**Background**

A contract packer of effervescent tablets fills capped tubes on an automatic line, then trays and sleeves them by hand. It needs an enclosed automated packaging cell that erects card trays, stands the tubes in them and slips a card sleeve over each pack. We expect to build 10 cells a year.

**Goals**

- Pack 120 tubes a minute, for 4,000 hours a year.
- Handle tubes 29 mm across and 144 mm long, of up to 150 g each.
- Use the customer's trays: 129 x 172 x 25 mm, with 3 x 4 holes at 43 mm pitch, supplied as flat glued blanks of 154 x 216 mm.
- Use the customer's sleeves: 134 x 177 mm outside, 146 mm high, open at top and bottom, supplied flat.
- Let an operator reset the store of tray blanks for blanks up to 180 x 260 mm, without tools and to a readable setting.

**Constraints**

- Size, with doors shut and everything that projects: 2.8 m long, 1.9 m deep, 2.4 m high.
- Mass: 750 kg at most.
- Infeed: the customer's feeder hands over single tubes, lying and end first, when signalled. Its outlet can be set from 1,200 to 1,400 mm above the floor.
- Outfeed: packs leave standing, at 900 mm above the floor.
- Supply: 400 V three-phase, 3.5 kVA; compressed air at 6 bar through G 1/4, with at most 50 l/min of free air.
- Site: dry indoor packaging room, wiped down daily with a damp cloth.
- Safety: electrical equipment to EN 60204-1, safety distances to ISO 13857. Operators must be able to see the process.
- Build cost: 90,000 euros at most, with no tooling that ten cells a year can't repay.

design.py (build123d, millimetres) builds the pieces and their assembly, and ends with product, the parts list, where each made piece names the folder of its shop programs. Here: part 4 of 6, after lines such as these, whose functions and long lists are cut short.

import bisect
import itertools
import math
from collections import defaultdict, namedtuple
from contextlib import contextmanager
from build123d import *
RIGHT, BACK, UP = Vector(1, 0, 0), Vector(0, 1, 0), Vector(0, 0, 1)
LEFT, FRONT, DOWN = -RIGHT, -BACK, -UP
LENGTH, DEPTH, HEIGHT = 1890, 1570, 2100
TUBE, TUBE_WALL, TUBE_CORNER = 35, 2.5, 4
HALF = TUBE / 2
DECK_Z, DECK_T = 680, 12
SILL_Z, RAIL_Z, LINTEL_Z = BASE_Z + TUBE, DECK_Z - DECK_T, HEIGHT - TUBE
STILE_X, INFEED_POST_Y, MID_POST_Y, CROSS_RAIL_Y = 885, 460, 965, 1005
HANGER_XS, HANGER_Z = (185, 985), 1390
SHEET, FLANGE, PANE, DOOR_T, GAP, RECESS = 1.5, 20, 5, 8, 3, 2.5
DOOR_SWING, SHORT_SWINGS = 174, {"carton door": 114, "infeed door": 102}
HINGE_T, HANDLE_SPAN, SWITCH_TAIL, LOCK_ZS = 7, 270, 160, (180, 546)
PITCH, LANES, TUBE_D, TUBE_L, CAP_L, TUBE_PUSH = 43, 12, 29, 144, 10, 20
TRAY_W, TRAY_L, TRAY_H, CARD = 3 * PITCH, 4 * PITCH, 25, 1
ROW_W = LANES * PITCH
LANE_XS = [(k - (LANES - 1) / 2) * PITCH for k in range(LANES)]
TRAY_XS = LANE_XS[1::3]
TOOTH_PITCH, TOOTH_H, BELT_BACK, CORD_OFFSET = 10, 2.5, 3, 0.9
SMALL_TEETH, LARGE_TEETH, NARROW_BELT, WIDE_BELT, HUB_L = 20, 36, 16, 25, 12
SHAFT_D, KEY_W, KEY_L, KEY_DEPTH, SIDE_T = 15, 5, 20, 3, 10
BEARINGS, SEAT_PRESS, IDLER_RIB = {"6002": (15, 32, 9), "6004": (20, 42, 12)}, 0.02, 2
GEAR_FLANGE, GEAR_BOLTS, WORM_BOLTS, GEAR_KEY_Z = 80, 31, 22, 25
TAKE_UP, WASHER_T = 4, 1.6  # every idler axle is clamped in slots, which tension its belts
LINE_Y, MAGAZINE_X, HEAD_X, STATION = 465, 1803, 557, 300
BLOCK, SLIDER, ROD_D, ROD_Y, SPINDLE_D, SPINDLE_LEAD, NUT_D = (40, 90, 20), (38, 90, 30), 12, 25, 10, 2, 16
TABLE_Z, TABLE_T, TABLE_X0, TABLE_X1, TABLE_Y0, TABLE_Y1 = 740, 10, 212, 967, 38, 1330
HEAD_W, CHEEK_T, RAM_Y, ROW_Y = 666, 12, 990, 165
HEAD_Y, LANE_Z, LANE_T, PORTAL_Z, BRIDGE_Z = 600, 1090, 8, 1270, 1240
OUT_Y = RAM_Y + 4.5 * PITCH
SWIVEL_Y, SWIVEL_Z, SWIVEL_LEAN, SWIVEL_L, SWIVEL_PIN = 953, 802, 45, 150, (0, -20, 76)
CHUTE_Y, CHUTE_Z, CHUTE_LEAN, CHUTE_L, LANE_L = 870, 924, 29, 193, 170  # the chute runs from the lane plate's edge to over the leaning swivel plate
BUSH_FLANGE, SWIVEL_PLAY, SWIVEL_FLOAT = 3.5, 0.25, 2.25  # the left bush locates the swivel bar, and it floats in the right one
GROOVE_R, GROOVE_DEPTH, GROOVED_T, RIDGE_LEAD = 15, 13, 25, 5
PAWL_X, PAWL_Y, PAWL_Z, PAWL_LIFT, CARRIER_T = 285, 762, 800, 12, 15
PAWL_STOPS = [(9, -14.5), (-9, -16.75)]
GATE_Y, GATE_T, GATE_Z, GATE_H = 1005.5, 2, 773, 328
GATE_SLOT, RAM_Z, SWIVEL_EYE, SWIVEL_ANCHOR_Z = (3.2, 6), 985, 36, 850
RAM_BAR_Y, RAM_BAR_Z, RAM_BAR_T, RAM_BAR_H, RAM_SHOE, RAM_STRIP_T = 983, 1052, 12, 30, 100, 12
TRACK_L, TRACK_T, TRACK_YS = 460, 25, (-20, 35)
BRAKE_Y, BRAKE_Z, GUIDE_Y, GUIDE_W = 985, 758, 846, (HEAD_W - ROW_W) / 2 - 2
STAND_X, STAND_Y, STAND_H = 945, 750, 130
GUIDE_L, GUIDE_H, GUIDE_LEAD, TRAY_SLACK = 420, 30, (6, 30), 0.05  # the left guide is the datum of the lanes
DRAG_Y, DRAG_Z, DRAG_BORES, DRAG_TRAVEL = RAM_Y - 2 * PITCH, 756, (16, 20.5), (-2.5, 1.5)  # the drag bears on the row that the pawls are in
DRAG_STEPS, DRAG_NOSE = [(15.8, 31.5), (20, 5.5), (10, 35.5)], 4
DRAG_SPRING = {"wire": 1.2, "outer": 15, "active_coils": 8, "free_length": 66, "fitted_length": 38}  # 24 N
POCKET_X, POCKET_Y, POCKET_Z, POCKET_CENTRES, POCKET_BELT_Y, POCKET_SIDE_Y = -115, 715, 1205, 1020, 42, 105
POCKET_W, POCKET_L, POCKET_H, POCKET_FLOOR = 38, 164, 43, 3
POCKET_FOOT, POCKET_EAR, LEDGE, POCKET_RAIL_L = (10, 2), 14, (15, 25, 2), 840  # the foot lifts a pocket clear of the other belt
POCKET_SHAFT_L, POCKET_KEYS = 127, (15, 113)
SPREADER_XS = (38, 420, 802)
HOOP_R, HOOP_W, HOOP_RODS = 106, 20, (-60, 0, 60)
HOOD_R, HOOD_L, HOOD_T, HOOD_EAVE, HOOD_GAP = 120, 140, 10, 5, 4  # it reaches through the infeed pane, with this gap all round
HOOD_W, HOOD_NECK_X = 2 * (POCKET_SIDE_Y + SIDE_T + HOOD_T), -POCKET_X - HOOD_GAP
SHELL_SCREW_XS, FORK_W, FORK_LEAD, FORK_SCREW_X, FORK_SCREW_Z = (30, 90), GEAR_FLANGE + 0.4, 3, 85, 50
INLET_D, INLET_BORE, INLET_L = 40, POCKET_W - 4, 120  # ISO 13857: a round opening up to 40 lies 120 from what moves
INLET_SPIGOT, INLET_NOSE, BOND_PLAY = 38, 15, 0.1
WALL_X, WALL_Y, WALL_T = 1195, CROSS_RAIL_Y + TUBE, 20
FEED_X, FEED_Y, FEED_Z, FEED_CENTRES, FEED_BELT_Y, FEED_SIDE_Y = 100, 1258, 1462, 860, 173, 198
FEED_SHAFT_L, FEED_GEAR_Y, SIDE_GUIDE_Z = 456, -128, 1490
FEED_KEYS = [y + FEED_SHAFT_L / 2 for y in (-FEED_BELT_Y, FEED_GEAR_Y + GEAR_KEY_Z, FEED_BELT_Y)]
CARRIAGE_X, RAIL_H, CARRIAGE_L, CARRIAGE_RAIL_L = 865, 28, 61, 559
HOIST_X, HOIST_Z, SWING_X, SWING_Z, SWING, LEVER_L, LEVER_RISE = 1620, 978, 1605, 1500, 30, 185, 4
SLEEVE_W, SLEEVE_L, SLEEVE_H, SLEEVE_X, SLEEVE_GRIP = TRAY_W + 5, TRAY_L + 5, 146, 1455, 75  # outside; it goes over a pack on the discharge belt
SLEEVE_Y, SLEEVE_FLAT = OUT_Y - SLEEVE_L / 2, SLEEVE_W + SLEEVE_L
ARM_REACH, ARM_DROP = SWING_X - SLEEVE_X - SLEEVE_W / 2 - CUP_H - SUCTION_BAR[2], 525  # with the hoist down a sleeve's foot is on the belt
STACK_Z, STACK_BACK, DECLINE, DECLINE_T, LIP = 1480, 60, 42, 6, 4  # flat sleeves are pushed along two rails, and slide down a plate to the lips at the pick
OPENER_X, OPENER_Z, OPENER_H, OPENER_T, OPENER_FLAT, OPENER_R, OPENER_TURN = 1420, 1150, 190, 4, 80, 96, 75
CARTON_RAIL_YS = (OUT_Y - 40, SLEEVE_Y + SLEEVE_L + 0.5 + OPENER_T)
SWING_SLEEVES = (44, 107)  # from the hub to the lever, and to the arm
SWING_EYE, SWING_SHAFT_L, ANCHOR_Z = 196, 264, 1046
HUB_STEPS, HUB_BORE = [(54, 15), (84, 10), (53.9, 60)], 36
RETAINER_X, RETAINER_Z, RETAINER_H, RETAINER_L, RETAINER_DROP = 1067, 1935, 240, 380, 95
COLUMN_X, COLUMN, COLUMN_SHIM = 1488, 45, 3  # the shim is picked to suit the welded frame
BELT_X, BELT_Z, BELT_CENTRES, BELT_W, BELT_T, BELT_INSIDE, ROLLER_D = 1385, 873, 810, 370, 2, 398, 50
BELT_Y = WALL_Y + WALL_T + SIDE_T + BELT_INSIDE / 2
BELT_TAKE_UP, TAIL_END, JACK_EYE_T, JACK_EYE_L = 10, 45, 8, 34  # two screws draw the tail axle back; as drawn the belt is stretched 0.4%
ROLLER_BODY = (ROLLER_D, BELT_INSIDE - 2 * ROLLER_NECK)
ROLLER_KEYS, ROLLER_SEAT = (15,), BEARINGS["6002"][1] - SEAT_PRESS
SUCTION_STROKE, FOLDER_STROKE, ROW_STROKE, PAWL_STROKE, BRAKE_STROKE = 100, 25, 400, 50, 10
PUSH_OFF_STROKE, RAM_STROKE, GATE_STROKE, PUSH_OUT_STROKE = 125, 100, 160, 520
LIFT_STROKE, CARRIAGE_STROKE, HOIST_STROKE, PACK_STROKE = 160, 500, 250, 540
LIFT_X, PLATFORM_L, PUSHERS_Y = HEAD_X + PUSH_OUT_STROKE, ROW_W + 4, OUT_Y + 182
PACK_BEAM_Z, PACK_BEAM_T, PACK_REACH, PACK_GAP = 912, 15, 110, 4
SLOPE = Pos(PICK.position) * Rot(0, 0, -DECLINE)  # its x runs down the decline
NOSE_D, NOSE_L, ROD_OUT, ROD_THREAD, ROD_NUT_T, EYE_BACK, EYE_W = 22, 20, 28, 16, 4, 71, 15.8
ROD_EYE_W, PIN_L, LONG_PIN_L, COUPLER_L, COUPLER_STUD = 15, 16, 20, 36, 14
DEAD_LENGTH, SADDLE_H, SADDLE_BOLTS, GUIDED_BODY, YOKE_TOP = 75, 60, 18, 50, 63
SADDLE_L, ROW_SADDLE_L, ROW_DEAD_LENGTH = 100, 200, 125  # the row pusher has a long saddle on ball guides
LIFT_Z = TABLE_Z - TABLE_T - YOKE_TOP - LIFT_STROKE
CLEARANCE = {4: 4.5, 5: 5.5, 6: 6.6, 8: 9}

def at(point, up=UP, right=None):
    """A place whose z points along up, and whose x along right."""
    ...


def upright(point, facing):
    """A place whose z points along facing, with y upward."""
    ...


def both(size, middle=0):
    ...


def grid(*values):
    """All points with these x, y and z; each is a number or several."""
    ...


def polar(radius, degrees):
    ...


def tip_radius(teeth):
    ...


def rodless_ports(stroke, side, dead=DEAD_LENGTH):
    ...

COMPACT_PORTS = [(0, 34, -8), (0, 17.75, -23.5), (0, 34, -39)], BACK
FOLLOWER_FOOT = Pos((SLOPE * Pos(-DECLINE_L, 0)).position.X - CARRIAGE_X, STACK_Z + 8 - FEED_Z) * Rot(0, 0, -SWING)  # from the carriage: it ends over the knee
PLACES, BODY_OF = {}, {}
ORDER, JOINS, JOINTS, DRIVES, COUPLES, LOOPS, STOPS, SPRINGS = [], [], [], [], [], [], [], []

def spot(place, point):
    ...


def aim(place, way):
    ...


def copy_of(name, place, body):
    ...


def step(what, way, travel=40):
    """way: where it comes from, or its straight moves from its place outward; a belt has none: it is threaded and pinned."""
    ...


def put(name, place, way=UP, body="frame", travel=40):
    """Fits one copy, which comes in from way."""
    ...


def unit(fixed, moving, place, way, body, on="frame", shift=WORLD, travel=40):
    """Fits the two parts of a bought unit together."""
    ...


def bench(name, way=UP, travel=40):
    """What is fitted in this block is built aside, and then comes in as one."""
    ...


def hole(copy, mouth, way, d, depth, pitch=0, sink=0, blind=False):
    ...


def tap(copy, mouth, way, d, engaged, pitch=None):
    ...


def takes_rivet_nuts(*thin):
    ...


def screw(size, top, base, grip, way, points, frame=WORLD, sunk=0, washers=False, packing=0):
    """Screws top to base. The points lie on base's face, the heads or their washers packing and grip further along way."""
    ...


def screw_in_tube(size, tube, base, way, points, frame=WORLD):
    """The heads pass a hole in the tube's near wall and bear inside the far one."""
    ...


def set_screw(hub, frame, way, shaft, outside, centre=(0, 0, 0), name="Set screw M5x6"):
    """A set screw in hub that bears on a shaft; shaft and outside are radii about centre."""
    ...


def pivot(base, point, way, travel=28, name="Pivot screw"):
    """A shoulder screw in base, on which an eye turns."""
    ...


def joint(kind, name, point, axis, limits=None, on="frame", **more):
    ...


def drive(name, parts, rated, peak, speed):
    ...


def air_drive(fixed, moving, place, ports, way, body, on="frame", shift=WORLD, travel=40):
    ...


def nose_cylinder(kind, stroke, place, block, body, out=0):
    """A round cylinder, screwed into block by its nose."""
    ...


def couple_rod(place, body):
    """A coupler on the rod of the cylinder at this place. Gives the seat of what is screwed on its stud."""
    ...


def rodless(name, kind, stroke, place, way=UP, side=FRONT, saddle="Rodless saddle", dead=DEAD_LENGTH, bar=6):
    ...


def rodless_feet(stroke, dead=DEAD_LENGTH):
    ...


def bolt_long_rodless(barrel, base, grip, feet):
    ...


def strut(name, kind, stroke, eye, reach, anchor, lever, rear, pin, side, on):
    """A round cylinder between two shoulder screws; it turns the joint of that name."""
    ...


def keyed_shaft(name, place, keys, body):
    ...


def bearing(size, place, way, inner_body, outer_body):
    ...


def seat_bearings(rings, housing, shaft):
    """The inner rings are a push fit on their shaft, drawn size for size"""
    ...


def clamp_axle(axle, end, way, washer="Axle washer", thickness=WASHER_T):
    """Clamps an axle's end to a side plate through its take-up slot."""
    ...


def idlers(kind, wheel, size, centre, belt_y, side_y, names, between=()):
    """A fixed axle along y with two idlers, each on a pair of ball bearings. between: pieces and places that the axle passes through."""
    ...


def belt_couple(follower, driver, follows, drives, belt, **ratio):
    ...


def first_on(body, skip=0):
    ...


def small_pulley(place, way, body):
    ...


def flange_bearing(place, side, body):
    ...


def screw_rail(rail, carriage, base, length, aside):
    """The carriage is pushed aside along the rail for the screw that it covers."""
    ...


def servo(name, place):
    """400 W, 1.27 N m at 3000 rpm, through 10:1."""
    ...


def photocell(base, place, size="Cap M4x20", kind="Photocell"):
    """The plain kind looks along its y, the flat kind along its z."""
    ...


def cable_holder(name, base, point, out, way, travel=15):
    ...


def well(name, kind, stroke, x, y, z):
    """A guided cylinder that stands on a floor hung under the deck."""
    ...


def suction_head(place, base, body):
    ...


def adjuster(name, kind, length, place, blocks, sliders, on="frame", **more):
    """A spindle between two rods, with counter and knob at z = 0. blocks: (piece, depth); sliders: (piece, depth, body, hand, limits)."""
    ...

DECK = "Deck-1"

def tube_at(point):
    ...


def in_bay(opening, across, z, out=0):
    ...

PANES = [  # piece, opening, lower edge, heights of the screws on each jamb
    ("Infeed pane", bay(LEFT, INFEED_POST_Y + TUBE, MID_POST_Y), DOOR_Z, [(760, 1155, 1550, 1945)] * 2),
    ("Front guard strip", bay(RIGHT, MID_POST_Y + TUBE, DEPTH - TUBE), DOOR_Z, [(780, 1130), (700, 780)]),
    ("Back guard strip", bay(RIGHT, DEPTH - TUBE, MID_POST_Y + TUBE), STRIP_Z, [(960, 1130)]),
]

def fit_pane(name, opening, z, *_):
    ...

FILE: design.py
def fit_drag(wall, guide):
    """A sprung plunger presses the pawls' row against the left guide: its 12 N of friction hold the row while the pawls climb out with 5."""
    name, outside = "tray drag", Vector(HEAD_X + HEAD_W / 2, DRAG_Y, DRAG_Z)
    nose = at((HEAD_X + ROW_W / 2, DRAG_Y, DRAG_Z), RIGHT)
    collar, seat = spot(nose, (0, 0, DRAG_STEPS[0][1])), outside + LEFT * DRAG_SPRING["fitted_length"]
    hole(guide, outside + LEFT * GUIDE_W, RIGHT, DRAG_BORES[0], GUIDE_W)
    hole(guide, outside, LEFT, DRAG_BORES[1], outside.X - collar.X + DRAG_TRAVEL[1] - 0.1, blind=True)
    plunger, spring = put("Drag plunger", nose, RIGHT, name, 90), put("Drag spring", at(seat, RIGHT), RIGHT, travel=55)
    tap(wall, outside + RIGHT * CHEEK_T, LEFT, NOSE_D, CHEEK_T, 1.5)
    plug = put("Drag plug", at(outside, RIGHT), RIGHT)
    joint("slide", name, nose.position, LEFT, [DRAG_TRAVEL[0], 0], holds_by="load")  # the row ends its travel; in an empty track its collar does
    SPRINGS.append({"copy": spring, "from": [name, seat], "to": ["frame", outside]})
    STOPS.append({"joint": name, "at": DRAG_TRAVEL[0], "between": [plunger, plug]})


def fit_table():
    feet = {"Left": grid((243, 535), (68, 570, 1305), DECK_Z), "Right": grid((579, 835), (68, 570), DECK_Z) + grid((579, 790), 1305, DECK_Z) + [(940, 1060, DECK_Z)]}
    step([copy_of("Table spacer", Pos(foot), "frame") for foot in feet["Left"] + feet["Right"]], UP)
    tables, row_x = [], HEAD_X - ROW_W / 2
    for side, out in (("Left", LEFT), ("Right", RIGHT)):
        inner = Vector(HEAD_X, 0, 0) + out * (HEAD_W / 2)
        middle = inner.X + out.X * CHEEK_T / 2
        with bench(f"{side.lower()} table"):
            tables.append(put(f"{side} table", Pos(HEAD_X, TABLE_Y0, TABLE_Z - TABLE_T)))
            wall = put(f"{side} cheek", upright((middle - CHEEK_T / 2, HEAD_Y, TABLE_Z), RIGHT))
            for foot in map(Vector, grid(middle, (700, 940), TABLE_Z)):
                hole(tables[-1], foot, DOWN, 5, TABLE_T)
                hole(wall, foot, UP, 5, TABLE_T + 2, blind=True)
                dowel = put("Cheek dowel", Pos(foot + DOWN * TABLE_T), DOWN)
                JOINS.extend([dowel, copy, "press"] for copy in (tables[-1], wall))
            screw("Cap M5x25", tables[-1], wall, TABLE_T, DOWN, grid(middle, (670, 850, 1030), TABLE_Z))
            cable_holder(f"{side.lower()} push-off", wall, inner + Vector(0, HEAD_Y + 95, 902), -out, DOWN)
            JOINS.append([put("Swivel bush", at(inner + Vector(0, SWIVEL_Y, SWIVEL_Z), -out), -out), wall, "press"])
            if side == "Right":
                seat = upright((inner.X + CHEEK_T, BRAKE_Y, BRAKE_Z), LEFT)
                parts = air_drive("Brake cylinder", "Brake piston rod", seat, COMPACT_PORTS, RIGHT, "tray brake")
                screw("Flush M4x20", wall, parts[0], CHEEK_T, UP, grid(both(11), both(11), 0), seat)
                tap(put("Brake plunger", seat * Pos(0, 0, 6), LEFT, "tray brake"), spot(seat, (0, 0, 6)), LEFT, 6, 10)
                joint("slide", "tray brake", seat.position, LEFT, [0, BRAKE_STROKE])
                drive("tray brake", parts, 35, 47, 100)  # at 1.5 bar, which the card bears
                photocell(wall, at((inner.X, CHUTE_Y + 11, CHUTE_Z + 23), LEFT, DOWN), kind="Flat photocell")  # it sees a tube that hangs in any lane of the chute
                stand = put("Sensor stand", upright((STAND_X, STAND_Y, TABLE_Z), BACK))
                screw("Cap M5x25", tables[-1], stand, TABLE_T, FRONT, grid(both(10), 0, 6), PLACES[stand])
                put("Sensor rod", PLACES[stand] * Pos(0, STAND_H, -15), BACK)
                set_screw(stand, PLACES[stand], BACK, 4, 15, (0, STAND_H, 6))
            guide_x = inner.X - GUIDE_W / 2 if side == "Right" else row_x - TRAY_SLACK - GUIDE_W / 2
            guide = put(f"{side} tray guide", Pos(guide_x, GUIDE_Y, TABLE_Z), -out, travel=80)
            screw("Flush M6x40", guide, tables[-1], GUIDE_H, UP, grid(0, (-195, 100), 0), PLACES[guide])
            if side == "Right":
                hole(guide, (inner.X, BRAKE_Y, BRAKE_Z), LEFT, 11, GUIDE_W)
                fit_drag(wall, guide)
        screw("Flush M8x70", tables[-1], DECK, TABLE_Z - DECK_Z, UP, feet[side])
    screw("Flush M6x20", put("Tray stop", Pos(row_x, LINE_Y - 20, TABLE_Z)), tables[0], 12, UP, grid(row_x - 30, both(95, LINE_Y - 35), TABLE_Z))
    fence_y = OUT_Y + TRAY_L / 2 + 9
    fence, fence_screws = put("Back fence", Pos(HEAD_X, fence_y, TABLE_Z)), both(180)
    for table, x in zip(tables, fence_screws):
        screw("Cap M5x30", fence, table, 20, UP, [(x, 0, 0)], PLACES[fence])
    bolts = grid(both(SADDLE_BOLTS), both(SADDLE_BOLTS), SADDLE_H)

    place = at((178, ROW_Y, DECK_Z), UP, BACK)
    barrel, saddle = rodless("row pusher", "Row cylinder", ROW_STROKE, place, [LEFT * 20, UP * 100], BACK, "Row saddle", ROW_DEAD_LENGTH, bar=4)  # its guide bears the yaw of a jam
    bolt_long_rodless(barrel, DECK, DECK_T, rodless_feet(ROW_STROKE, ROW_DEAD_LENGTH))
    riser = put("Row riser", Pos(178, ROW_Y, TABLE_Z), body="row pusher")
    screw("Flush M6x25", riser, saddle, 15, UP, bolts, place)
    with bench("row pusher"):
        pusher = put("Row pusher", Pos(HEAD_X, ROW_Y, TABLE_Z + 3), body="row pusher")
        for sole in map(Vector, grid(both(225, HEAD_X), ROW_Y + 45, TABLE_Z + 3)):  # the table bears the plate's weight
            tap(pusher, sole, UP, 6, 6)
            put("Pusher glide", Pos(sole + DOWN * 2.95), DOWN, "row pusher")
    arm = put("Row pusher arm", Pos(178, ROW_Y, TABLE_Z + 15), body="row pusher")
    screw("Flush M6x20", arm, riser, 10, UP, grid(178, both(20, ROW_Y), TABLE_Z + 15) + grid(both(20, 178), ROW_Y, TABLE_Z + 15))
    screw("Flush M6x20", arm, pusher, 10, UP, grid([HEAD_X + x for x in TRAY_XS], ROW_Y - 17, TABLE_Z + 15))

    place = Pos(row_x - 50, PUSHERS_Y, DECK_Z)
    barrel, saddle = rodless("tray push-out", "Push out cylinder", PUSH_OUT_STROKE, place, BACK)
    bolt_long_rodless(barrel, DECK, DECK_T, rodless_feet(PUSH_OUT_STROKE))
    riser = put("Push out riser", place * Pos(0, 0, SADDLE_H), body="tray push-out")
    screw("Flush M6x40", riser, saddle, 30, UP, bolts, place)
    face = put("Push out face", place * Pos(38, -182, SADDLE_H + 5), body="tray push-out")
    arm = put("Push out arm", place * Pos(0, 0, SADDLE_H + 30), body="tray push-out")
    screw("Flush M6x20", arm, riser, 10, UP, grid(0, both(20), SADDLE_H + 30) + grid(both(20), 0, SADDLE_H + 30), place)
    screw("Flush M6x25", arm, face, 10, UP, grid(38, both(60, -182), SADDLE_H + 30), place)

    yoke = well("tray lift", "Lift", LIFT_STROKE, LIFT_X, OUT_Y, LIFT_Z)
    platform = put("Lift platform", Pos(LIFT_X, OUT_Y, TABLE_Z - TABLE_T), body="tray lift")
    screw("Flush M6x20", platform, yoke, TABLE_T, UP, grid(both(16), both(10), 0), PLACES[platform])
    fence = put("Back fence", Pos(LIFT_X, fence_y + 1, TABLE_Z), body="tray lift")
    screw("Cap M5x30", fence, platform, 20, UP, grid(fence_screws, 0, 0), PLACES[fence])
    foot = upright((LIFT_X + PLATFORM_L / 2 + 2, OUT_Y, DECK_Z), RIGHT)
    screw("Cap M5x25", DECK, put("Lift end fence", foot), DECK_T, FRONT, grid((-70, 0, 70), 0, 4), foot)


def fit_pack_pusher():
    """It steps a lifted row onto the discharge belt, pack by pack; the belt draws each clear of the next and under the carton arm"""
    name, start = "pack pusher", LIFT_X - ROW_W / 2 - PACK_GAP - 10 + PACK_REACH
    place = Pos(start, PUSHERS_Y, PACK_BEAM_Z + PACK_BEAM_T)
    with bench(name, [UP * 55, LEFT * 600, BACK * 600]):
        legs = step([copy_of("Pack pusher leg", Pos(start + x, PUSHERS_Y, DECK_Z), "frame") for x in (35, 385)], UP)
        beam = put("Pack pusher beam", place * Pos(PACK_STROKE / 2, 0, -PACK_BEAM_T))
        for leg in legs:
            screw("Flush M6x25", beam, leg, PACK_BEAM_T, UP, grid(0, both(14), PACK_BEAM_Z - DECK_Z), PLACES[leg])
        barrel, saddle = unit("Pack axis", "Pack axis saddle", place, UP, name, shift=Pos(PACK_STROKE, 0))
        joint("slide", name, spot(place, (PACK_STROKE, 0, 32)), RIGHT, [-PACK_STROKE, 0])
        drive(name, [barrel, saddle], 200, 400, 400)  # 0.64 N m through 5:1, on a pulley of 90 mm a turn
        bolt_long_rodless(barrel, beam, PACK_BEAM_T, rodless_feet(PACK_STROKE))
        seat = PLACES[saddle] * Pos(0, 0, SADDLE_H)
        arm = put("Pack pusher arm", seat, body=name)
        screw("Flush M6x20", arm, saddle, 10, UP, grid(both(SADDLE_BOLTS), both(SADDLE_BOLTS), 0), seat)
        face = put("Pack pusher face", seat * at((-PACK_REACH, OUT_Y - PUSHERS_Y, 0), DOWN), DOWN, name)
        screw("Flush M6x25", arm, face, 10, DOWN, grid(0, both(60), 0), PLACES[face])
    for leg in legs:
        screw("Cap M6x25", DECK, leg, DECK_T, DOWN, grid(0, both(14), 0), PLACES[leg])


CHEEKS = (("Left cheek-1", LEFT), ("Right cheek-1", RIGHT))


def between_cheeks(copy, points):
    """Fastens a cross bar; points are (y, z) of the screws in its ends, in its own coordinates."""
    for wall, out in CHEEKS:
        screw("Flush M6x25", wall, copy, CHEEK_T, out, [(out.X * HEAD_W / 2, y, z) for y, z in points], PLACES[copy])


def fit_pawls():
    carriers = []
    for wall, out in CHEEKS:
        x, nose_y = HEAD_X + out.X * PAWL_X, PAWL_Y - 54 - ROD_OUT
        with bench(f"pawl cylinder at {wall[:-2].lower()}"):
            block = put("Pawl nose block", at((HEAD_X + out.X * (HEAD_W / 2 - 34), nose_y, PAWL_Z), BACK, out))
            parts = nose_cylinder("Short", PAWL_STROKE, upright((x, nose_y, PAWL_Z), BACK), block, "pawl bar")
            carriers.append(put("Pawl carrier", upright((x - CARRIER_T / 2, PAWL_Y, PAWL_Z), RIGHT), BACK, "pawl bar"))
            tap(carriers[-1], (x, nose_y + ROD_OUT, PAWL_Z), BACK, 8, ROD_THREAD)
            for y, z in PAWL_STOPS:
                JOINS.append([put("Stop pin", at((x + out.X * CARRIER_T / 2, PAWL_Y + y, PAWL_Z + z), -out), -out, "pawl bar"), carriers[-1], "press"])
        screw("Flush M6x25", wall, block, CHEEK_T, out, grid(HEAD_X + out.X * HEAD_W / 2, nose_y + NOSE_L / 2, both(11, PAWL_Z)))
    axis = Vector(HEAD_X, PAWL_Y, PAWL_Z)
    with bench("pawls"):
        beam = put("Pawl bar", Pos(axis + DOWN * 12.5), body="pawls")
        for x in TRAY_XS:
            screw("Cap M4x35", beam, put("Pawl", upright(axis + RIGHT * (x - 4), RIGHT), BACK, "pawls"), 25, FRONT, grid(x, 12.5, both(6)), Pos(axis))
    for _, out in CHEEKS:
        pivot(beam, axis + out * (PAWL_X - PIN_L / 2), out)
    joint("slide", "pawl bar", PLACES[parts[0]].position, BACK, [0, PAWL_STROKE])
    drive("pawl bar", parts, 316, 376, 60)  # throttled, so that rows coast under 0.5; two cylinders on one valve, of which one is named
    joint("hinge", "pawls", axis, RIGHT, [0, PAWL_LIFT], "pawl bar")
    STOPS.extend({"joint": "pawls", "at": angle, "between": [beam, pin]} for angle, pin in ((0, "Stop pin-1"), (PAWL_LIFT, "Stop pin-2")))


SWIVEL = Pos(HEAD_X, SWIVEL_Y, SWIVEL_Z)


def fit_swivel():
    with bench("swivel plate"):
        beam = put("Swivel bar", SWIVEL * Pos((SWIVEL_PLAY - SWIVEL_FLOAT) / 2, 0, -12.5), body="swivel plate")
        lanes = put("Swivel plate", SWIVEL * Pos(0, 10 + GROOVED_T - GROOVE_DEPTH, -12), BACK, "swivel plate")
        screw("Cap M5x30", beam, lanes, 20, FRONT, grid([k * PITCH for k in (-5, -2, 2, 5)], 10, 0), SWIVEL)
        lever = put("Swivel lever", SWIVEL * Pos(PIN_L / 2 + 6, -20, -12), FRONT, "swivel plate")
        screw("Cap M5x30", lever, beam, 20, FRONT, grid(PIN_L / 2 + 6, -10, both(6)), SWIVEL)
    for out, play, pin in ((LEFT, SWIVEL_PLAY, "Pivot screw"), (RIGHT, SWIVEL_FLOAT, "Long pivot screw")):
        pivot(beam, SWIVEL.position + out * (HEAD_W / 2 - BUSH_FLANGE - play), out, 32, pin)
    with bench("cylinder bridge", FRONT, 130):
        bridge = put("Cylinder bridge", Pos(HEAD_X, HEAD_Y + 25, 880))
        anchor = put("Swivel anchor", Pos(HEAD_X + PIN_L / 2 + 6, HEAD_Y + 57, SWIVEL_ANCHOR_Z - 10), DOWN)
        screw("Flush M6x35", bridge, anchor, 20, UP, grid(0, both(10, -32), 40), PLACES[anchor])
        for name, x, y, way in (("left pawl", -300, -5, LEFT), ("swivel", -110, 10, FRONT), ("right pawl", 300, -5, RIGHT)):
            cable_holder(name, bridge, spot(PLACES[bridge], (x, y, 0)), DOWN, way)
    between_cheeks(bridge, grid(both(10), 10))
    photocell(bridge, PLACES[bridge] * at((-15, -20, 10), FRONT, LEFT))
    joint("hinge", "swivel plate", SWIVEL.position, LEFT, [-SWIVEL_LEAN, 0])
    pin, extended = spot(SWIVEL, SWIVEL_PIN), EYE_BACK + 2 * PAWL_STROKE + ROD_OUT + SWIVEL_EYE  # the stroke ends with the plate upright; the rod eye trims it
    rear = Vector(HEAD_X, round(pin.Y - math.sqrt(extended**2 - (pin.Z - SWIVEL_ANCHOR_Z) ** 2), 1), SWIVEL_ANCHOR_Z)
    drive("swivel plate", strut("swivel plate", "Short", PAWL_STROKE, "Swivel rod eye", SWIVEL_EYE, anchor, lever, rear, pin, LEFT, "frame"), 5.7, 6.8, 120)


def fit_filling_head():
    slope = Pos(HEAD_X, CHUTE_Y, CHUTE_Z) * Rot(CHUTE_LEAN, 0, 0)
    beam = put("Chute bar", slope * Pos(0, GROOVE_DEPTH - GROOVED_T - 10, 30))
    between_cheeks(beam, grid(0, both(8, 15)))
    screw("Cap M5x30", beam, put("Chute", slope, aim(slope, BACK)), 20, FRONT, grid([k * PITCH for k in (-5, -2, 2, 5)], GROOVE_DEPTH - GROOVED_T, 45), slope)

    name, blocks = "tube push-off", []
    for wall, out in CHEEKS:  # a cylinder at each end of the comb, both on one valve at 3 bar; one is named as the drive
        start = Vector(HEAD_X + out.X * HEAD_W / 2, HEAD_Y + 80, LANE_Z - 35)
        if out == LEFT:
            barrel, saddle = rodless(name, "Push off cylinder", PUSH_OFF_STROKE, at(start, RIGHT, BACK))
        else:
            place, ports = at(start + BACK * PUSH_OFF_STROKE, LEFT, FRONT), rodless_ports(PUSH_OFF_STROKE, FRONT)
            barrel, saddle = air_drive("Push off cylinder", "Rodless saddle", place, ports, UP, name, shift=Pos(PUSH_OFF_STROKE, 0))
        screw("Flush M5x20", wall, barrel, CHEEK_T, DOWN, rodless_feet(PUSH_OFF_STROKE), PLACES[barrel])
        seat = at(start - out * SADDLE_H, -out, BACK)
        blocks.append(put("Comb block", seat, -out, name))
        screw("Flush M6x20", blocks[-1], saddle, 12, UP, grid(both(SADDLE_BOLTS), both(SADDLE_BOLTS), 0), seat)
    comb, bolts = put("Push off comb", upright((HEAD_X, HEAD_Y + 30, LANE_Z - 35), FRONT), FRONT, name), grid(-50, (-18, 0, 18), 6)
    for bolt in bolts:
        hole(comb, spot(seat, bolt) + FRONT * 12, BACK, CLEARANCE[6], 12)  # wide holes at this end take up the width of the head
    for block in blocks:
        screw("Cap M5x25", comb, block, 12, LEFT, bolts, PLACES[block])
    lanes = put("Lane plate", Pos(HEAD_X, HEAD_Y, LANE_Z))

    portal_y = GATE_Y + GATE_T + 17.5
    for wall, out in CHEEKS:
        inner = HEAD_X + out.X * HEAD_W / 2
        screw("Flush M5x20", lanes, wall, LANE_T, UP, grid(inner + out.X * CHEEK_T / 2, (HEAD_Y + 45, HEAD_Y + LANE_L - 20), LANE_Z))
        track = at((inner, GATE_Y + GATE_T / 2, GATE_Z + TRACK_L / 2), -out, DOWN * out.X)
        screw("Flush M6x25", wall, put("Sheet guide", track, [UP * 20, BACK * 600]), CHEEK_T, DOWN, [(-190, -11, 0), (-190, 11, 0), (190, -11, 0), (190, 11, 0)], track)

    with bench("ram", UP, 1150):
        bridge = put("Ram bridge", Pos(HEAD_X, RAM_BAR_Y - 13.5, BRIDGE_Z))
        screw("Flush M6x25", put("Bridge web", Pos(HEAD_X, RAM_BAR_Y - 52, BRIDGE_Z - 15), FRONT), bridge, 12, FRONT, grid((-250, 0, 250), -32.5, 10), PLACES[bridge])
        for name, x in (("ram right", 90), ("ram left", -230)):
            cable_holder(name, bridge, (HEAD_X + x, RAM_BAR_Y - 27.5, BRIDGE_Z + 20), UP, LEFT)
        rods = []
        for x in both(TRAY_W, HEAD_X):
            place = at((x, RAM_BAR_Y, BRIDGE_Z + 20), DOWN, BACK)
            parts = nose_cylinder("Long", RAM_STROKE, place, bridge, "ram")
            stud = couple_rod(place, "ram")
            rods.append(put("Ram rod", Pos(x, RAM_BAR_Y, RAM_BAR_Z + RAM_BAR_H), DOWN, "ram"))
            tap(rods[-1], stud, DOWN, 8, COUPLER_STUD)
        back = upright((HEAD_X, RAM_BAR_Y + RAM_BAR_T / 2, RAM_BAR_Z), FRONT)
        beam = put("Ram bar", back, DOWN, "ram")
        for rod in rods:
            screw("Cap M6x45", beam, rod, RAM_BAR_H, DOWN, [(0, 0, 0)], PLACES[rod])
        strip = put("Ram strip", Pos(HEAD_X, back.position.Y + RAM_STRIP_T / 2, RAM_Z), BACK, "ram")
        screw("Flush M5x20", strip, beam, RAM_STRIP_T, DOWN, grid((-230, -160, -60, 60, 160, 230), RAM_BAR_H / 2, 0), back)
    between_cheeks(bridge, grid((-2, 22), 10))
    cable_holder("left cheek", CHEEKS[0][0], (TABLE_X0, RAM_BAR_Y - 35, 1000), LEFT, DOWN)
    cable_holder("right cheek", CHEEKS[1][0], (HEAD_X + HEAD_W / 2 + CHEEK_T, HEAD_Y + 190, 835), RIGHT, BACK)
    joint("slide", "ram", PLACES[parts[0]].position, DOWN, [0, RAM_STROKE])
    drive("ram", parts, 316, 376, 250)  # two cylinders on one valve, of which one is named

    with bench("positioning sheet", UP, 470):
        sheet = put("Positioning sheet", upright((HEAD_X, GATE_Y + GATE_T, GATE_Z), FRONT), body="positioning sheet")
        block = put("Sheet block", Pos(HEAD_X, GATE_Y + GATE_T + 15, GATE_Z + GATE_H - ROD_NUT_T - 30), BACK, "positioning sheet")
        screw("Button M5x12", sheet, block, GATE_T, FRONT, grid(both(16), -15, 15), PLACES[block])
    portal = put("Portal bar", Pos(HEAD_X, portal_y, PORTAL_Z))
    for wall, out in CHEEKS:
        screw("Cap M5x25", portal, wall, 15, UP, grid(HEAD_X + out.X * (HEAD_W + CHEEK_T) / 2, both(11, portal_y), PORTAL_Z))
    tap(block, (HEAD_X, portal_y, GATE_Z + GATE_H - ROD_NUT_T), DOWN, 8, ROD_THREAD)
    with bench("sheet cylinder", UP, GATE_STROKE + 46):
        parts = nose_cylinder("Sheet", GATE_STROKE, at((HEAD_X, portal_y, PORTAL_Z + 15), DOWN, BACK), portal, "positioning sheet", GATE_STROKE)
    joint("slide", "positioning sheet", PLACES[parts[0]].position, UP, [0, GATE_STROKE])
    drive("positioning sheet", parts, 158, 188, 400)


POCKET_R, POCKET_BEND = tip_radius(LARGE_TEETH) + BELT_BACK, 45  # four pockets lap a pulley
BEND_R = PITCH / 2 / math.tan(math.radians(POCKET_BEND / 2))
INLET_X, INLET_Z = PITCH, math.ceil(POCKET_R + POCKET_FOOT[1] + POCKET_FLOOR + INLET_BORE / 2)  # a tube steps down into the first pocket on the straight
POCKET_GROUPS = {"A": (POCKET_X, RIGHT, 9), "B": (POCKET_X + POCKET_CENTRES, LEFT, 1)}  # the pulley that it laps, the way it leaves it, pitches from there to its first pocket
POCKET_RUNS = {"A": ROW_W, "B": POCKET_X + POCKET_CENTRES - PITCH - HEAD_X - LANE_XS[0]}  # A takes in twelve tubes while B brings its own over the lanes


def pocket_chain(ahead):
    """Start (x, y) and slope of the belt under each pocket, as it runs clockwise round a pulley at the origin. The first is so far from its top."""
    def digs_in(hundredths):
        end = start + Vector(polar(PITCH, -hundredths / 100))
        return end.length < math.hypot(BEND_R, PITCH / 2) - 0.001 or end.X < 0 and abs(end.Y) < BEND_R - 0.001

    links, start, slope = [], Vector(-ahead - PITCH / 2, BEND_R), 0
    for _ in range(LANES):
        slopes = range(round(100 * slope) - 1000, round(100 * slope) + 5000)
        slope = slopes[bisect.bisect(slopes, False, key=digs_in) - 1] / 100
        links.append((start, slope))
        start += Vector(polar(PITCH, -slope))
    return links


def pocket_bends(ahead):
    slopes = [slope for _, slope in pocket_chain(ahead)]
    return [after - before for before, after in zip(slopes, slopes[1:])]


def conveyor_side(piece, inner, out):
    """A side plate with its ledge; inner is the drive axis on its inner face."""
    with bench(piece.lower(), out):
        side = put(piece, upright(inner + BACK * max(out.Y * SIDE_T, 0), FRONT))
        heel = at((POCKET_X + POCKET_CENTRES - 50 - POCKET_RAIL_L / 2, inner.Y, POCKET_Z - POCKET_R - POCKET_FOOT[1] - POCKET_FLOOR - 0.6 - LEDGE[2]), UP.cross(out), -out)
        screw("Button M5x10", put("Pocket ledge", heel, -out), side, LEDGE[2], RIGHT, grid(0, 18.5, (-340, -100, 100, 340)), heel)
    return side


def fit_pocket_conveyor():
    head = Vector(POCKET_X, POCKET_Y, POCKET_Z)
    tail, names = head + RIGHT * POCKET_CENTRES, ("pocket idler A", "pocket idler B")
    apron = put("Head front plate", upright((HEAD_X, HEAD_Y, 1000), FRONT), FRONT)
    brace = put("Conveyor brace", upright((TABLE_X0, HEAD_Y, 1172), FRONT), FRONT)
    screw("Cap M5x20", brace, CHEEKS[0][0], 10, FRONT, grid(TABLE_X0 + 6, HEAD_Y, (920, 975)))
    screw("Cap M4x20", apron, "Lane plate-1", 10, FRONT, grid([HEAD_X + x + 13.5 for x in TRAY_XS], HEAD_Y, LANE_Z + LANE_T / 2))
    posts, outer_y = [], POCKET_Y + POCKET_SIDE_Y + SIDE_T
    for wall, out in CHEEKS:
        outer = HEAD_X + out.X * (HEAD_W / 2 + CHEEK_T)
        screw("Cap M5x20", apron, wall, 10, FRONT, grid(outer - out.X * CHEEK_T / 2, HEAD_Y, (1008, 1024)))
        posts.append(put("Conveyor post", at((outer + out.X * 10, outer_y + 10, 865)), out, travel=15))
        screw("Cap M5x30", posts[-1], wall, 20, out, grid(outer, outer_y + 10, (890, 1010)))
    with bench("pocket conveyor"):
        sides = [conveyor_side("Conveyor back side", head + BACK * POCKET_SIDE_Y, BACK)]
        spreaders = [put("Conveyor spreader", Pos(x, POCKET_Y, POCKET_Z - 38), FRONT) for x in SPREADER_XS]
        for y, way in itertools.product(both(POCKET_BELT_Y, POCKET_Y), (UP, DOWN)):
            rail = put("Pocket slide rail", at((SPREADER_XS[1], y, POCKET_Z + 38 * way.Z), way), way)
            for spreader, x in zip(spreaders, SPREADER_XS):
                screw("Flush M6x25", rail, spreader, 15, way, [(x, y, POCKET_Z + 38 * way.Z)])
        rail = put("Pocket centre rail", Pos(SPREADER_XS[1], POCKET_Y, POCKET_Z + 38))
        for spreader in spreaders:
            screw("Flush M6x35", rail, spreader, 23, UP, [(0, 0, 76)], PLACES[spreader])
        with bench("pocket axle", FRONT):
            axle = idlers("Pocket", "Large idler", "6004", tail, POCKET_BELT_Y, POCKET_SIDE_Y, names)
        sides.insert(0, conveyor_side("Conveyor front side", head + FRONT * POCKET_SIDE_Y, FRONT))
        for side, way in zip(sides, (FRONT, BACK)):
            for spreader in spreaders:
                screw("Flush M6x25", side, spreader, SIDE_T, way, grid(0, way.Y * POCKET_SIDE_Y, both(20, 38)), PLACES[spreader])
            clamp_axle(axle, tail + way * POCKET_SIDE_Y, way, "Axle cap", 8)
    screw("Cap M6x20", apron, sides[0], 10, FRONT, grid((240, 480, 720), HEAD_Y, POCKET_Z - 44), washers=True)
    screw("Cap M6x20", brace, sides[0], 10, FRONT, grid((60, 190), HEAD_Y, POCKET_Z - 44), washers=True)
    for post in posts:
        screw("Cap M5x30", post, sides[1], 20, BACK, grid(0, -10, (291, 307)), PLACES[post], washers=True)
    fit_pane(*PANES[0])
    photocell("Infeed post-1", at((TUBE, INFEED_POST_Y + HALF, POCKET_Z + POCKET_R + TUBE_D / 2), RIGHT, DOWN), "Cap M4x25")  # counts the tubes in
    for group, side, way in zip(POCKET_GROUPS, sides, (FRONT, BACK)):
        name, seat = f"pocket belt {group}", upright(head + way * (POCKET_SIDE_Y + SIDE_T), way)
        with bench(f"{name} drive", way, 100):
            keyed_shaft("Pocket drive shaft", seat * Pos(0, 0, GEAR_KEY_Z - POCKET_KEYS[1]), POCKET_KEYS, name)
            case, output = servo(name, seat)
        set_screw(output, seat, FRONT, SHAFT_D / 2, 14, (0, 0, -15))
        screw("Cap M6x20", side, case, SIDE_T, DOWN, grid(both(GEAR_BOLTS), both(GEAR_BOLTS), 0), seat)
        wheel = put("Large pulley", upright(head + way * POCKET_BELT_Y, way), [way * -45, UP * 130], name)
        set_screw(wheel, PLACES[wheel], FRONT, SHAFT_D / 2, 16, (0, 0, WIDE_BELT / 2 + 8))
    for number, (group, (pulley_x, ahead, pitches)), way, idler in zip((1, 2), POCKET_GROUPS.items(), (FRONT, BACK), names):
        name, wheel = f"pocket belt {group}", f"Large pulley-{number}"
        belt = copy_of("Pocket belt", upright(head + way * POCKET_BELT_Y, FRONT), "frame")
        centre, bodies = at((pulley_x, POCKET_Y, POCKET_Z), BACK, -ahead), [f"pocket {group}{k + 1}" for k in range(LANES)]
        floors = [centre * Pos(start) * Rot(0, 0, -slope) for start, slope in pocket_chain(pitches * PITCH)]
        foot_on_belt = Pos(PITCH / 2, POCKET_R - BEND_R) * Rot(0, 180 * (way == BACK), 0)
        pockets = step([belt, *[copy_of("Pocket", floor * foot_on_belt, body) for floor, body in zip(floors, bodies)]], None)[1:]
        joint("slide", bodies[0], floors[0].position, ahead, [0, POCKET_RUNS[group]])  # one cycle of an endless run
        for floor, on, body, bend in zip(floors[1:], bodies, bodies[1:], pocket_bends(pitches * PITCH)):
            joint("hinge", body, floor.position, FRONT, [-6 - bend, POCKET_BEND + 1 - bend], on, flexes=belt, limp=True)  # each pocket is welded to the belt, which bends between them
        belt_couple(idler, name, first_on(idler), wheel, belt)
        belt_couple(bodies[0], name, pockets[0], wheel, belt, ratio=LARGE_TEETH * TOOTH_PITCH / 360)
    with bench("hoop cage", RIGHT, 170):
        cage = upright(tail + Vector(TAKE_UP, POCKET_SIDE_Y), FRONT)  # it is centred on the idlers at full take-up
        seats = [(*polar(HOOP_R + HOOP_W / 2, angle), 0) for angle in HOOP_RODS]
        rods = step([copy_of("Hoop rod", cage * Pos(seat), "frame") for seat in seats], FRONT)
        for z in range(28, 190, 50):
            hoop = put("Hoop", cage * Pos(0, 0, z), FRONT, travel=195 - z)
            JOINS.extend([hoop, rod, "weld"] for rod in rods)
    for rod, seat in zip(rods, seats):
        screw("Cap M5x20", sides[1], rod, SIDE_T, DOWN, [seat], cage)


def fit_infeed_hood():
    """A fixed guard round the driven end. The feeder sends tubes in one by one, end first, through the inlet and up to the stop"""
    head, outer, cheeks = Pos(POCKET_X, POCKET_Y, POCKET_Z), POCKET_SIDE_Y + SIDE_T, []
    for side, way, fitting, start in (("front", FRONT, "Tube stop", -HOOD_W / 2), ("back", BACK, "Tube inlet", outer - INLET_NOSE)):
        with bench(f"{side} hood cheek", LEFT, HOOD_L + HOOD_R):
            cheeks.append(put("Hood cheek", head * upright(way * outer + BACK * max(way.Y * HOOD_T, 0), FRONT)))
            JOINS.append([put(fitting, head * upright((INLET_X, start, INLET_Z), BACK), BACK), cheeks[-1], "glue"])  # solvent cement for polycarbonate, up to its shoulder
        screw("Cap M5x20", cheeks[-1], f"Conveyor {side} side-1", HOOD_T, way, grid(FORK_SCREW_X, way.Y * outer, both(FORK_SCREW_Z)), head, washers=True)
    shell = put("Hood shell", head, LEFT, travel=HOOD_L + HOOD_R)
    for (wall, y), way in itertools.product(zip(cheeks, both(outer + HOOD_T / 2)), (UP, DOWN)):
        screw("Button M5x16", shell, wall, PANE, way, grid(SHELL_SCREW_XS, y, way.Z * HOOD_R), head, washers=True)


WALL = "Wall plate-1"

def fit_hoist():
    put("Wall plate", upright((WALL_X, WALL_Y + WALL_T, DECK_Z), FRONT), [RIGHT * 45, UP * 800, LEFT * 45, UP * 650])
    screw("Cap M8x30", DECK, WALL, DECK_T, DOWN, grid((1020, 1400, 1830), WALL_Y + WALL_T / 2, DECK_Z))
    stays = grid((1240, 1485, 1730), WALL_Y, HEIGHT - HALF)
    for point in stays:
        hole(WALL, Vector(point) + BACK * WALL_T, FRONT, 8.5, WALL_T)  # room for the welded frame's scatter
    screw("Cap M6x35", WALL, "Cross rail-1", WALL_T, BACK, stays, washers=True)
    cable_holder("hoist", WALL, (1745, WALL_Y, 1060), FRONT, DOWN, 50)
    for name, z in (("arm hose", 1500), ("wall edge", 1130)):
        cable_holder(name, WALL, (1750, WALL_Y + WALL_T, z), BACK, DOWN)
    photocell(WALL, upright((1048, WALL_Y, 722), FRONT))
    photocell(WALL, at((1486, WALL_Y, 726), FRONT, LEFT))
    lift, swing, top_z = "overhead lift", "carton arm", HOIST_Z + HOIST_STROKE + 2 * DEAD_LENGTH
    place = at((HOIST_X, WALL_Y - 90, HOIST_Z + DEAD_LENGTH), BACK, UP)
    face_y = place.position.Y + SADDLE_H
    with bench("hoist", FRONT):
        barrel, saddle = rodless(lift, "Hoist cylinder", HOIST_STROKE, place, side=BACK)
        carriage = put("Hoist carriage", upright((SWING_X, face_y + 12, SWING_Z), FRONT), BACK, lift)
        screw("Flush M6x20", carriage, saddle, 12, UP, grid(both(SADDLE_BOLTS), both(SADDLE_BOLTS), SADDLE_H), place)
        anchor = put("Swing anchor", upright((SWING_X - 35, face_y, ANCHOR_Z - 10), FRONT), FRONT, lift)
        screw("Flush M6x25", carriage, anchor, 12, DOWN, grid(0, both(9), 0), PLACES[anchor])
        gussets = []
        for piece, z, out in (("Hoist foot plate", HOIST_Z, DOWN), ("Hoist top plate", top_z, UP)):
            end = put(piece, Pos(HOIST_X, WALL_Y, min(z, z + 12 * out.Z)), FRONT, travel=100)
            screw("Flush M6x25", end, barrel, 12, out, grid(both(12, HOIST_X), place.position.Y + 24, z))
            for side in (LEFT, RIGHT):
                corner = Vector(HOIST_X + side.X * 76, WALL_Y, z + 12 * out.Z)
                gussets.append(put("Hoist gusset", at(corner, FRONT.cross(-out), FRONT) * Pos(0, 0, -6), side))
                screw("Cap M5x25", gussets[-1], end, 12, side, grid(HOIST_X + side.X * 70, (WALL_Y - 82, WALL_Y - 50), z + 6 * out.Z))
    for gusset in gussets:
        screw("Flush M6x35", WALL, gusset, WALL_T, LEFT, grid(0, (30, 105), 6), PLACES[gusset])
    axis = upright((SWING_X, face_y - 25, SWING_Z), BACK)
    front_y = face_y - 81
    with bench("swing hub", FRONT, 200):
        hub = put("Swing hub", axis, body=lift)
        rings = [bearing("6004", axis * Pos(0, 0, z), way, swing, lift) for z, way in ((0, FRONT), (sum(length for _, length in HUB_STEPS) - 12, BACK))]
        tilt = upright((SWING_X, front_y + 6, SWING_Z), FRONT) * Rot(0, 0, 90 - LEVER_RISE)
        shaft = put("Swing shaft", tilt * Pos(0, 0, 8 - SWING_SHAFT_L), FRONT, swing, 220)
        put("Lever sleeve", axis * Pos(0, 0, 0.1 - SWING_SLEEVES[0]), FRONT, swing, 60)
        lever = put("Swing lever", tilt, FRONT, swing)
        JOINS.append([put("Spring pin", tilt * at((-18, 0, 0), RIGHT), aim(tilt, RIGHT), swing), shaft, "press"])
    seat_bearings(rings, hub, shaft)
    screw("Cap M5x20", hub, carriage, 10, DOWN, [(*polar(35, 45 + 90 * k), 25) for k in range(4)], axis)
    joint("hinge", swing, axis.position, FRONT, [0, SWING], lift)
    rear, pin = Vector(SWING_X - 35, front_y - PIN_L / 2, ANCHOR_Z), spot(tilt, (0, LEVER_L, 6 + PIN_L / 2))
    drive(swing, strut(swing, "Long", RAM_STROKE, "Swing rod eye", SWING_EYE, anchor, lever, rear, pin, FRONT, lift), 26, 32, 90)
    return upright((SWING_X, front_y + SWING_SHAFT_L - 10, SWING_Z), FRONT) * Rot(0, 0, -SWING)


def fit_carton_arm(reach):
    name = "carton arm"
    put("Arm sleeve", reach * Pos(0, 0, 6.2), BACK, name, 130)
    arm = put("Carton arm", reach, BACK, name)
    JOINS.append([put("Spring pin", reach * at((-18, 0, 0), RIGHT), aim(reach, RIGHT), name), "Swing shaft-1", "press"])
    suction_head(reach * at((-ARM_REACH, -ARM_DROP, 0), LEFT, DOWN), arm, name)


def fit_decline(rails):
    slope = upright((0, SLEEVE_Y + SLEEVE_FLAT / 2, 0), FRONT) * SLOPE * at((0, -DECLINE_T, 0), BACK, RIGHT)
    decline = put("Decline plate", slope, BACK, travel=SLEEVE_FLAT + 100)
    for rail in rails:
        screw("Flush M5x16", decline, rail, DECLINE_T, UP, grid((-230, -40), PLACES[rail].position.Y - SIDE_T / 2 - slope.position.Y, 0), slope)
    for y in both(SLEEVE_FLAT / 2 + 14.5):
        fence = put("Decline fence", slope * Pos(0, y, DECLINE_T), aim(slope, UP), travel=15)
        screw("Cap M5x16", fence, decline, 12, UP, grid((-200, -30), 0, 0), PLACES[fence])
    horn = upright((OPENER_X, CARTON_RAIL_YS[1] - OPENER_T, OPENER_Z), FRONT)
    screw("Flush M5x16", put("Sleeve opener", horn), rails[1], OPENER_T, UP, grid((25, 65), (20, 130), -OPENER_T), horn)


def fit_carton_feed():
    head = Vector(FEED_X, FEED_Y, FEED_Z)
    tail, name, names = head + RIGHT * FEED_CENTRES, "carton feed", ("feed idler 1", "feed idler 2")
    floor_z, carriage_name = HANGER_Z + TUBE, "overhead carriage"
    with bench(name, [UP * 100, BACK * 25, RIGHT * 40]):
        keyed_shaft("Feed drive shaft", upright(head + FRONT * (FEED_SHAFT_L / 2), BACK), FEED_KEYS, name)
        seat = upright(head + BACK * FEED_GEAR_Y, BACK)
        case, output = unit("Feed gear motor", "Feed hollow shaft", seat, BACK, name, travel=60)
        stay = put("Torque plate", upright(seat.position, FRONT), FRONT, travel=110)
        screw("Cap M6x16", stay, case, 10, DOWN, grid(both(WORM_BOLTS), both(WORM_BOLTS), 0), seat)
        set_screw(output, seat, FRONT, SHAFT_D / 2, 14, (0, 0, -15))
        wheels = [small_pulley(upright(head + way * FEED_BELT_Y, way), way, name) for way in (FRONT, BACK)]
        with bench("feed axle"):
            threaded = [(piece, upright((HANGER_XS[0], y + SIDE_T, floor_z), FRONT)) for piece, y in zip(("Carton rail", "Opening rail"), CARTON_RAIL_YS)]
            axle = idlers("Feed", "Small idler", "6002", tail, FEED_BELT_Y, FEED_SIDE_Y, names, threaded)
            rails = ["Carton rail-1", "Opening rail-1"]
        fit_decline(rails)
        sides = []
        for piece, way, y, wheel, idler in zip(("Feed front", "Feed back"), (FRONT, BACK), (-FEED_SIDE_Y, FEED_SIDE_Y + SIDE_T), wheels, names):
            belt, inner = put("Feed belt", upright(tail + way * FEED_BELT_Y, BACK), None), head + way * FEED_SIDE_Y
            belt_couple(idler, name, first_on(idler), wheel, belt)
            with bench(piece.lower(), way, 60):
                sides.append(put(f"{piece} side", upright(head + BACK * y, FRONT)))
                beam = put(f"{piece} beam", Pos(inner + Vector(FEED_CENTRES / 2, 0, -22) - way * 17.5), -way)
                screw("Flush M6x20", sides[-1], beam, SIDE_T, way, grid(range(160, FEED_CENTRES, 300), 0, 12), Pos(inner))
            flange_bearing(upright(inner + way * SIDE_T, way), sides[-1], name)
            clamp_axle(axle, tail + way * FEED_SIDE_Y, way)
        end = upright(head + FRONT * (FEED_SHAFT_L / 2), FRONT)
        screw("Cap M6x16", put("Index star", end, FRONT, name), "Feed drive shaft-1", 3, UP, [(0, 0, 0)], end)
        track = upright((CARRIAGE_X - CARRIAGE_STROKE / 2, FEED_Y + FEED_SIDE_Y - 35, FEED_Z), FRONT)
        rail, runner = unit("Carriage rail", "Rail carriage", track, FRONT, carriage_name, shift=Pos(CARRIAGE_STROKE / 2, 0))
        screw_rail(rail, runner, beam, CARRIAGE_RAIL_L, -60)
        for x in both((CARRIAGE_STROKE + CARRIAGE_L) / 2 + 10):
            tap(beam, spot(track, (x, 0, 0)), BACK, 6, 10)
            put("Rubber buffer", track * Pos(x, 0, -10), FRONT)
        saddle = PLACES[runner] * Pos(0, 0, RAIL_H)
        belt_top, masts = tip_radius(SMALL_TEETH) + BELT_BACK, []
        for piece, way in (("Follower bracket", FRONT), ("Carriage plate", BACK)):  # each belt draws one end of the follower
            face = Vector(CARRIAGE_X, FEED_Y + way.Y * (saddle.position.Y - FEED_Y), FEED_Z)
            cleat = put("Feed belt cleat", at(face + way * 23 + UP * belt_top, UP, RIGHT * way.Y), body=carriage_name)
            masts.append(put(piece, upright(face - way * 6 + BACK * 6, FRONT), UP, carriage_name, 60))
            screw("Cap M5x25", masts[-1], cleat, 12, -way, grid(both(10), 0, belt_top + 7), Pos(face))
        screw("Cap M4x16", masts[1], runner, 12, UP, grid(both(13), both(13), 0), saddle)  # its holes are M4 x 5 deep
        foot = upright((CARRIAGE_X, FEED_Y, FEED_Z), FRONT) * FOLLOWER_FOOT
        follower = put("Carton follower", foot * at((0, 0, 0), RIGHT, DOWN), aim(foot, RIGHT), carriage_name)
        for mast in masts:
            screw("Flush M5x16", follower, mast, 6, RIGHT, grid(0, (22, 55), 6), PLACES[mast] * FOLLOWER_FOOT)
    for outrigger, x in zip(("Left outrigger-1", "Right outrigger-1"), HANGER_XS):
        for side in sides + rails:
            screw_in_tube("Cap M5x16", outrigger, side, DOWN, [(x + HALF, PLACES[side].position.Y - SIDE_T / 2, floor_z)])
    screw_in_tube("Cap M5x16", "Left outrigger-1", stay, DOWN, [(HANGER_XS[0] + HALF, seat.position.Y - 5, floor_z)])
    feed = SMALL_TEETH * TOOTH_PITCH / 360
    joint("hinge", name, head, BACK, [-CARRIAGE_STROKE / feed, 0])
    drive(name, [case, output], 5, 10, 800)
    joint("slide", carriage_name, saddle.position, RIGHT, [-CARRIAGE_STROKE, 0])
    belt_couple(carriage_name, name, cleat, wheel, belt, ratio=feed)
    with bench("carton side guide", UP, 200):
        guide = put("Carton side guide", upright((HANGER_XS[0], WALL_Y + 10, SIDE_GUIDE_Z), FRONT))
        for x, z in ((CARRIAGE_X - CARRIAGE_STROKE - 15, FEED_Z + 49), (1090, STACK_Z + 20)):  # the follower is home; the decline is full
            photocell(guide, at((x, WALL_Y + 10, z), BACK, UP), kind="Flat photocell")
        for k, x in enumerate((960, 630, 300), 1):
            cable_holder(f"side guide {k}", guide, (x, WALL_Y + 10, 1610), BACK, LEFT)
    photocell("Left hanger-1", at((HANGER_XS[0], end.position.Y - 2, FEED_Z), LEFT, DOWN), "Cap M4x25", "Flat photocell")  # it counts the star's teeth, and so sees a stall
    for hanger, x in zip(("Left hanger-1", "Right hanger-1"), HANGER_XS):
        screw("Flush M6x25", guide, hanger, 10, BACK, grid(x + HALF, WALL_Y, (1540, 1640)))

    with bench("carton retainer", RIGHT, 60):
        place, held_back = at((RETAINER_X, CROSS_RAIL_Y + BLOCK[0] / 2, RETAINER_Z), UP, BACK), {"sleeve stack": STACK_BACK}
        with bench("height adjuster"):
            ends = [("Retainer block", 0), ("Retainer block", RETAINER_H - BLOCK[2])]
            blocks, (slider,) = adjuster("height spindle", "Height", RETAINER_H, place, ends, [("Adjuster slider", RETAINER_DROP, "retainer arm", 1, [-20, 20])], after=held_back)
        cover = put("Retainer plate", upright((RETAINER_X, CROSS_RAIL_Y, RETAINER_Z), FRONT), FRONT)
        for block in blocks:
            screw("Cap M5x16", cover, block, 8, RIGHT, grid(BLOCK[0] / 2, both(37), BLOCK[2] / 2), PLACES[block])
        root = Vector(RETAINER_X, place.position.Y + SLIDER[0] / 2, RETAINER_Z - RETAINER_DROP)
        with bench("reach adjuster", BACK):
            ends = [("Arm block", 0), ("Reach block", RETAINER_L - BLOCK[2])]
            (_, heel), (runner,) = adjuster("reach spindle", "Reach", RETAINER_L, upright(root + BACK * (8 + RETAINER_L), BACK), ends, [("Adjuster slider", 170, "retainer", 1, [-30, 30])], "retainer arm", after=held_back)
            link = put("Retainer link", upright(root, BACK), FRONT, "retainer arm")
            screw("Flush M5x16", link, heel, 8, DOWN, grid(both(13), both(37), 8), PLACES[link])
            flank = upright(spot(PLACES[runner], (SLIDER[0] / 2, 0, SLIDER[2] / 2)) + BACK * 6, FRONT)
            screw("Cap M5x20", put("Carton retainer", flank, RIGHT, "retainer"), runner, 12, RIGHT, grid(0, both(38), 6), flank)
        screw("Cap M5x16", link, slider, 8, UP, grid(both(38), 0, 0), PLACES[link])
    screw("Cap M6x20", cover, "Right hanger-1", 8, FRONT, grid(HANGER_XS[1] + HALF, CROSS_RAIL_Y, (RETAINER_Z - 215, RETAINER_Z - 120, RETAINER_Z - 25)))


def fit_discharge():
    tail, name = Vector(BELT_X, BELT_Y, BELT_Z), "discharge belt"
    head, outer = tail + RIGHT * BELT_CENTRES, BELT_INSIDE / 2 + SIDE_T
    back_y = BELT_Y + outer
    with bench("column", FRONT):
        place = Pos(COLUMN_X, back_y + COLUMN / 2, DECK_Z)
        sole = put("Column end plate", place)
        column = put("Column", place * Pos(0, 0, 5))
        cap = put("Column end plate", place * Pos(0, 0, LINTEL_Z - COLUMN_SHIM - DECK_Z - 5))
        JOINS.extend([end, column, "weld"] for end in (sole, cap))
        takes_rivet_nuts(column)
    screw("Cap M6x16", sole, DECK, 5, UP, grid(both(12), 50, 0), place)
    put("Column shim", place * Pos(0, 0, LINTEL_Z - COLUMN_SHIM - DECK_Z), BACK)
    screw("Cap M6x20", cap, "Back top rail-1", 5, DOWN, grid(both(12), 50, LINTEL_Z - DECK_Z), place, packing=COLUMN_SHIM)
    with bench(name, UP, 60):
        half, width = ROLLER_BODY[1] / 2, BEARINGS["6002"][2]
        rollers = [put("Tail roller", upright(tail + FRONT * half, BACK), body="tail roller")]
        rings = [bearing("6002", upright(tail + way * (half - width), way), way, "frame", "tail roller") for way in (FRONT, BACK)]
        axle = put("Tail axle", upright(tail + FRONT * (BELT_INSIDE / 2), BACK), BACK, travel=BELT_INSIDE)
        seat_bearings(rings, rollers[0], axle)
        for way in (FRONT, BACK):
            put("Tail axle ring", upright(tail + way * (half + 0.25), way), way)
        rollers.append(keyed_shaft("Drive roller", upright(head + FRONT * (outer + 40), BACK), ROLLER_KEYS, name))
        belt = put("Discharge belt", upright(tail, FRONT), BACK, travel=400)
        bed = put("Slider bed", Pos(tail + Vector(BELT_CENTRES / 2, 0, ROLLER_D / 2 - 10.2)), BACK, travel=400)
        eyes = [put("Jack eye", at(tail + way * (BELT_INSIDE / 2), -way, RIGHT), way) for way in (FRONT, BACK)]
        sides, seat = [], upright(head + FRONT * outer, FRONT)
        for piece, way, y in (("Discharge front side", FRONT, SIDE_T - outer), ("Discharge back side", BACK, outer)):
            with bench(piece.lower(), way, 60):
                sides.append(put(piece, upright(tail + BACK * y, FRONT)))
                if way == FRONT:
                    case, output = unit("Discharge gear motor", "Discharge hollow shaft", seat, FRONT, name)
                    screw("Flush M6x16", sides[0], case, SIDE_T, DOWN, grid(both(WORM_BOLTS), both(WORM_BOLTS), 0), seat)
            screw("Flush M5x20", sides[-1], bed, SIDE_T, way, grid((-340, 0, 300), way.Y * BELT_INSIDE / 2, 5), PLACES[bed])
        for side, eye, way in zip(sides, eyes, (FRONT, BACK)):
            end = at(tail + way * (BELT_INSIDE / 2) + LEFT * TAIL_END, LEFT, UP * way.Y)
            lug = put("Jack lug", end, LEFT)
            screw("Cap M5x16", lug, side, 8, UP, grid(both(13), SIDE_T / 2, 0), end)
            jack = (0, -JACK_EYE_T / 2, JACK_EYE_L - TAIL_END)
            tap(eye, spot(end, jack), RIGHT, 5, JACK_EYE_L - SHAFT_D / 2)
            screw("Cap M5x30", lug, eye, 8, UP, [jack], end, packing=TAIL_END - JACK_EYE_L)
        seat_bearings([bearing("6002", upright(head + BACK * (BELT_INSIDE / 2), BACK), BACK, name, "frame")], sides[1], rollers[1])  # the gearbox bears the other end
        set_screw(output, seat, FRONT, SHAFT_D / 2, 14, (0, 0, -15))
    screw("Flush M6x30", WALL, sides[0], WALL_T, FRONT, grid((1430, 1680), WALL_Y + WALL_T, BELT_Z - 8))
    for way in (FRONT, BACK):
        clamp_axle(axle, tail + way * (BELT_INSIDE / 2), way)
    for x in (1435, 1820):
        leg = put("Discharge leg", Pos(x, back_y + 10, DECK_Z))
        screw("Cap M6x25", DECK, leg, DECK_T, DOWN, grid(both(15, x), back_y + 10, DECK_Z))
        screw("Flush M6x30", leg, sides[1], 20, BACK, grid(both(14, x), back_y, BELT_Z - 8))
    joint("hinge", name, head, BACK)
    drive(name, [case, output], 24, 45, 270)
    joint("hinge", "tail roller", tail, BACK)
    belt_couple("tail roller", name, *rollers, belt)
    belt_z = TABLE_Z + LIFT_STROKE
    watched = [(LIFT_X + LANE_XS[-1], TABLE_Z + 40, LEFT), (SLEEVE_X + TRAY_W / 2, belt_z + 15, RIGHT), (1745, belt_z + 80, RIGHT)]
    for x, z, plug in watched:  # a row is on the lift; a pack is under the arm; a pack leaves, or the belt is full
        photocell(WALL, at((x, WALL_Y + WALL_T, z), BACK, plug), kind="Flat photocell")
    fit_pack_pusher()
    place = upright((COLUMN_X - 12, back_y, 1030), FRONT)
    clamp = put("Guide clamp", place, FRONT)
    screw("Button M5x40", clamp, column, 30, UP, grid((1, 23), 0, 0), place)
    with bench("pack guide", [FRONT * 80, RIGHT * 600]):
        rod = put("Guide rod", place * Pos(-25, 0, -45))
        end = place * Pos(-25, 0, 195)
        screw("Flush M6x20", put("Pack guide", end, FRONT), rod, 10, UP, [(0, 0, 0)], end)
    tap(clamp, spot(place, (-25, 15, 15)), DOWN, 6, 9)
    put("Clamping lever", at(spot(place, (-25, ROD_D / 2 - 0.025, 15)), UP, FRONT))


def hang_door(name, leaf, thickness, opening, heights, size):
    """Two hinges: screwed to the leaf from inside on the bench, and to the post from outside."""
    seats = [at(in_bay(opening, 0, z), opening.out, opening.along) for z in heights]
    hinges = [unit("Hinge frame leaf", "Hinge door leaf", seat, opening.out, name) for seat in seats]
    for seat, (_, moving) in zip(seats, hinges):
        screw(size, leaf, moving, thickness, DOWN, grid(HALF, both(15), 0), seat, washers=thickness == DOOR_T)
    return [(fixed, seat) for seat, (fixed, _) in zip(seats, hinges)]


def fix_door(name, opening, hinges, **more):
    for fixed, seat in hinges:
        screw("Flush M5x20", fixed, tube_at(spot(seat, (-HALF, 0, -1))), HINGE_T, UP, grid(-HALF, both(15), 0), seat)
    joint("hinge", name, spot(seat, (0, 0, HINGE_T)), opening.along.cross(opening.out), [0, SHORT_SWINGS.get(name, DOOR_SWING)], **more)
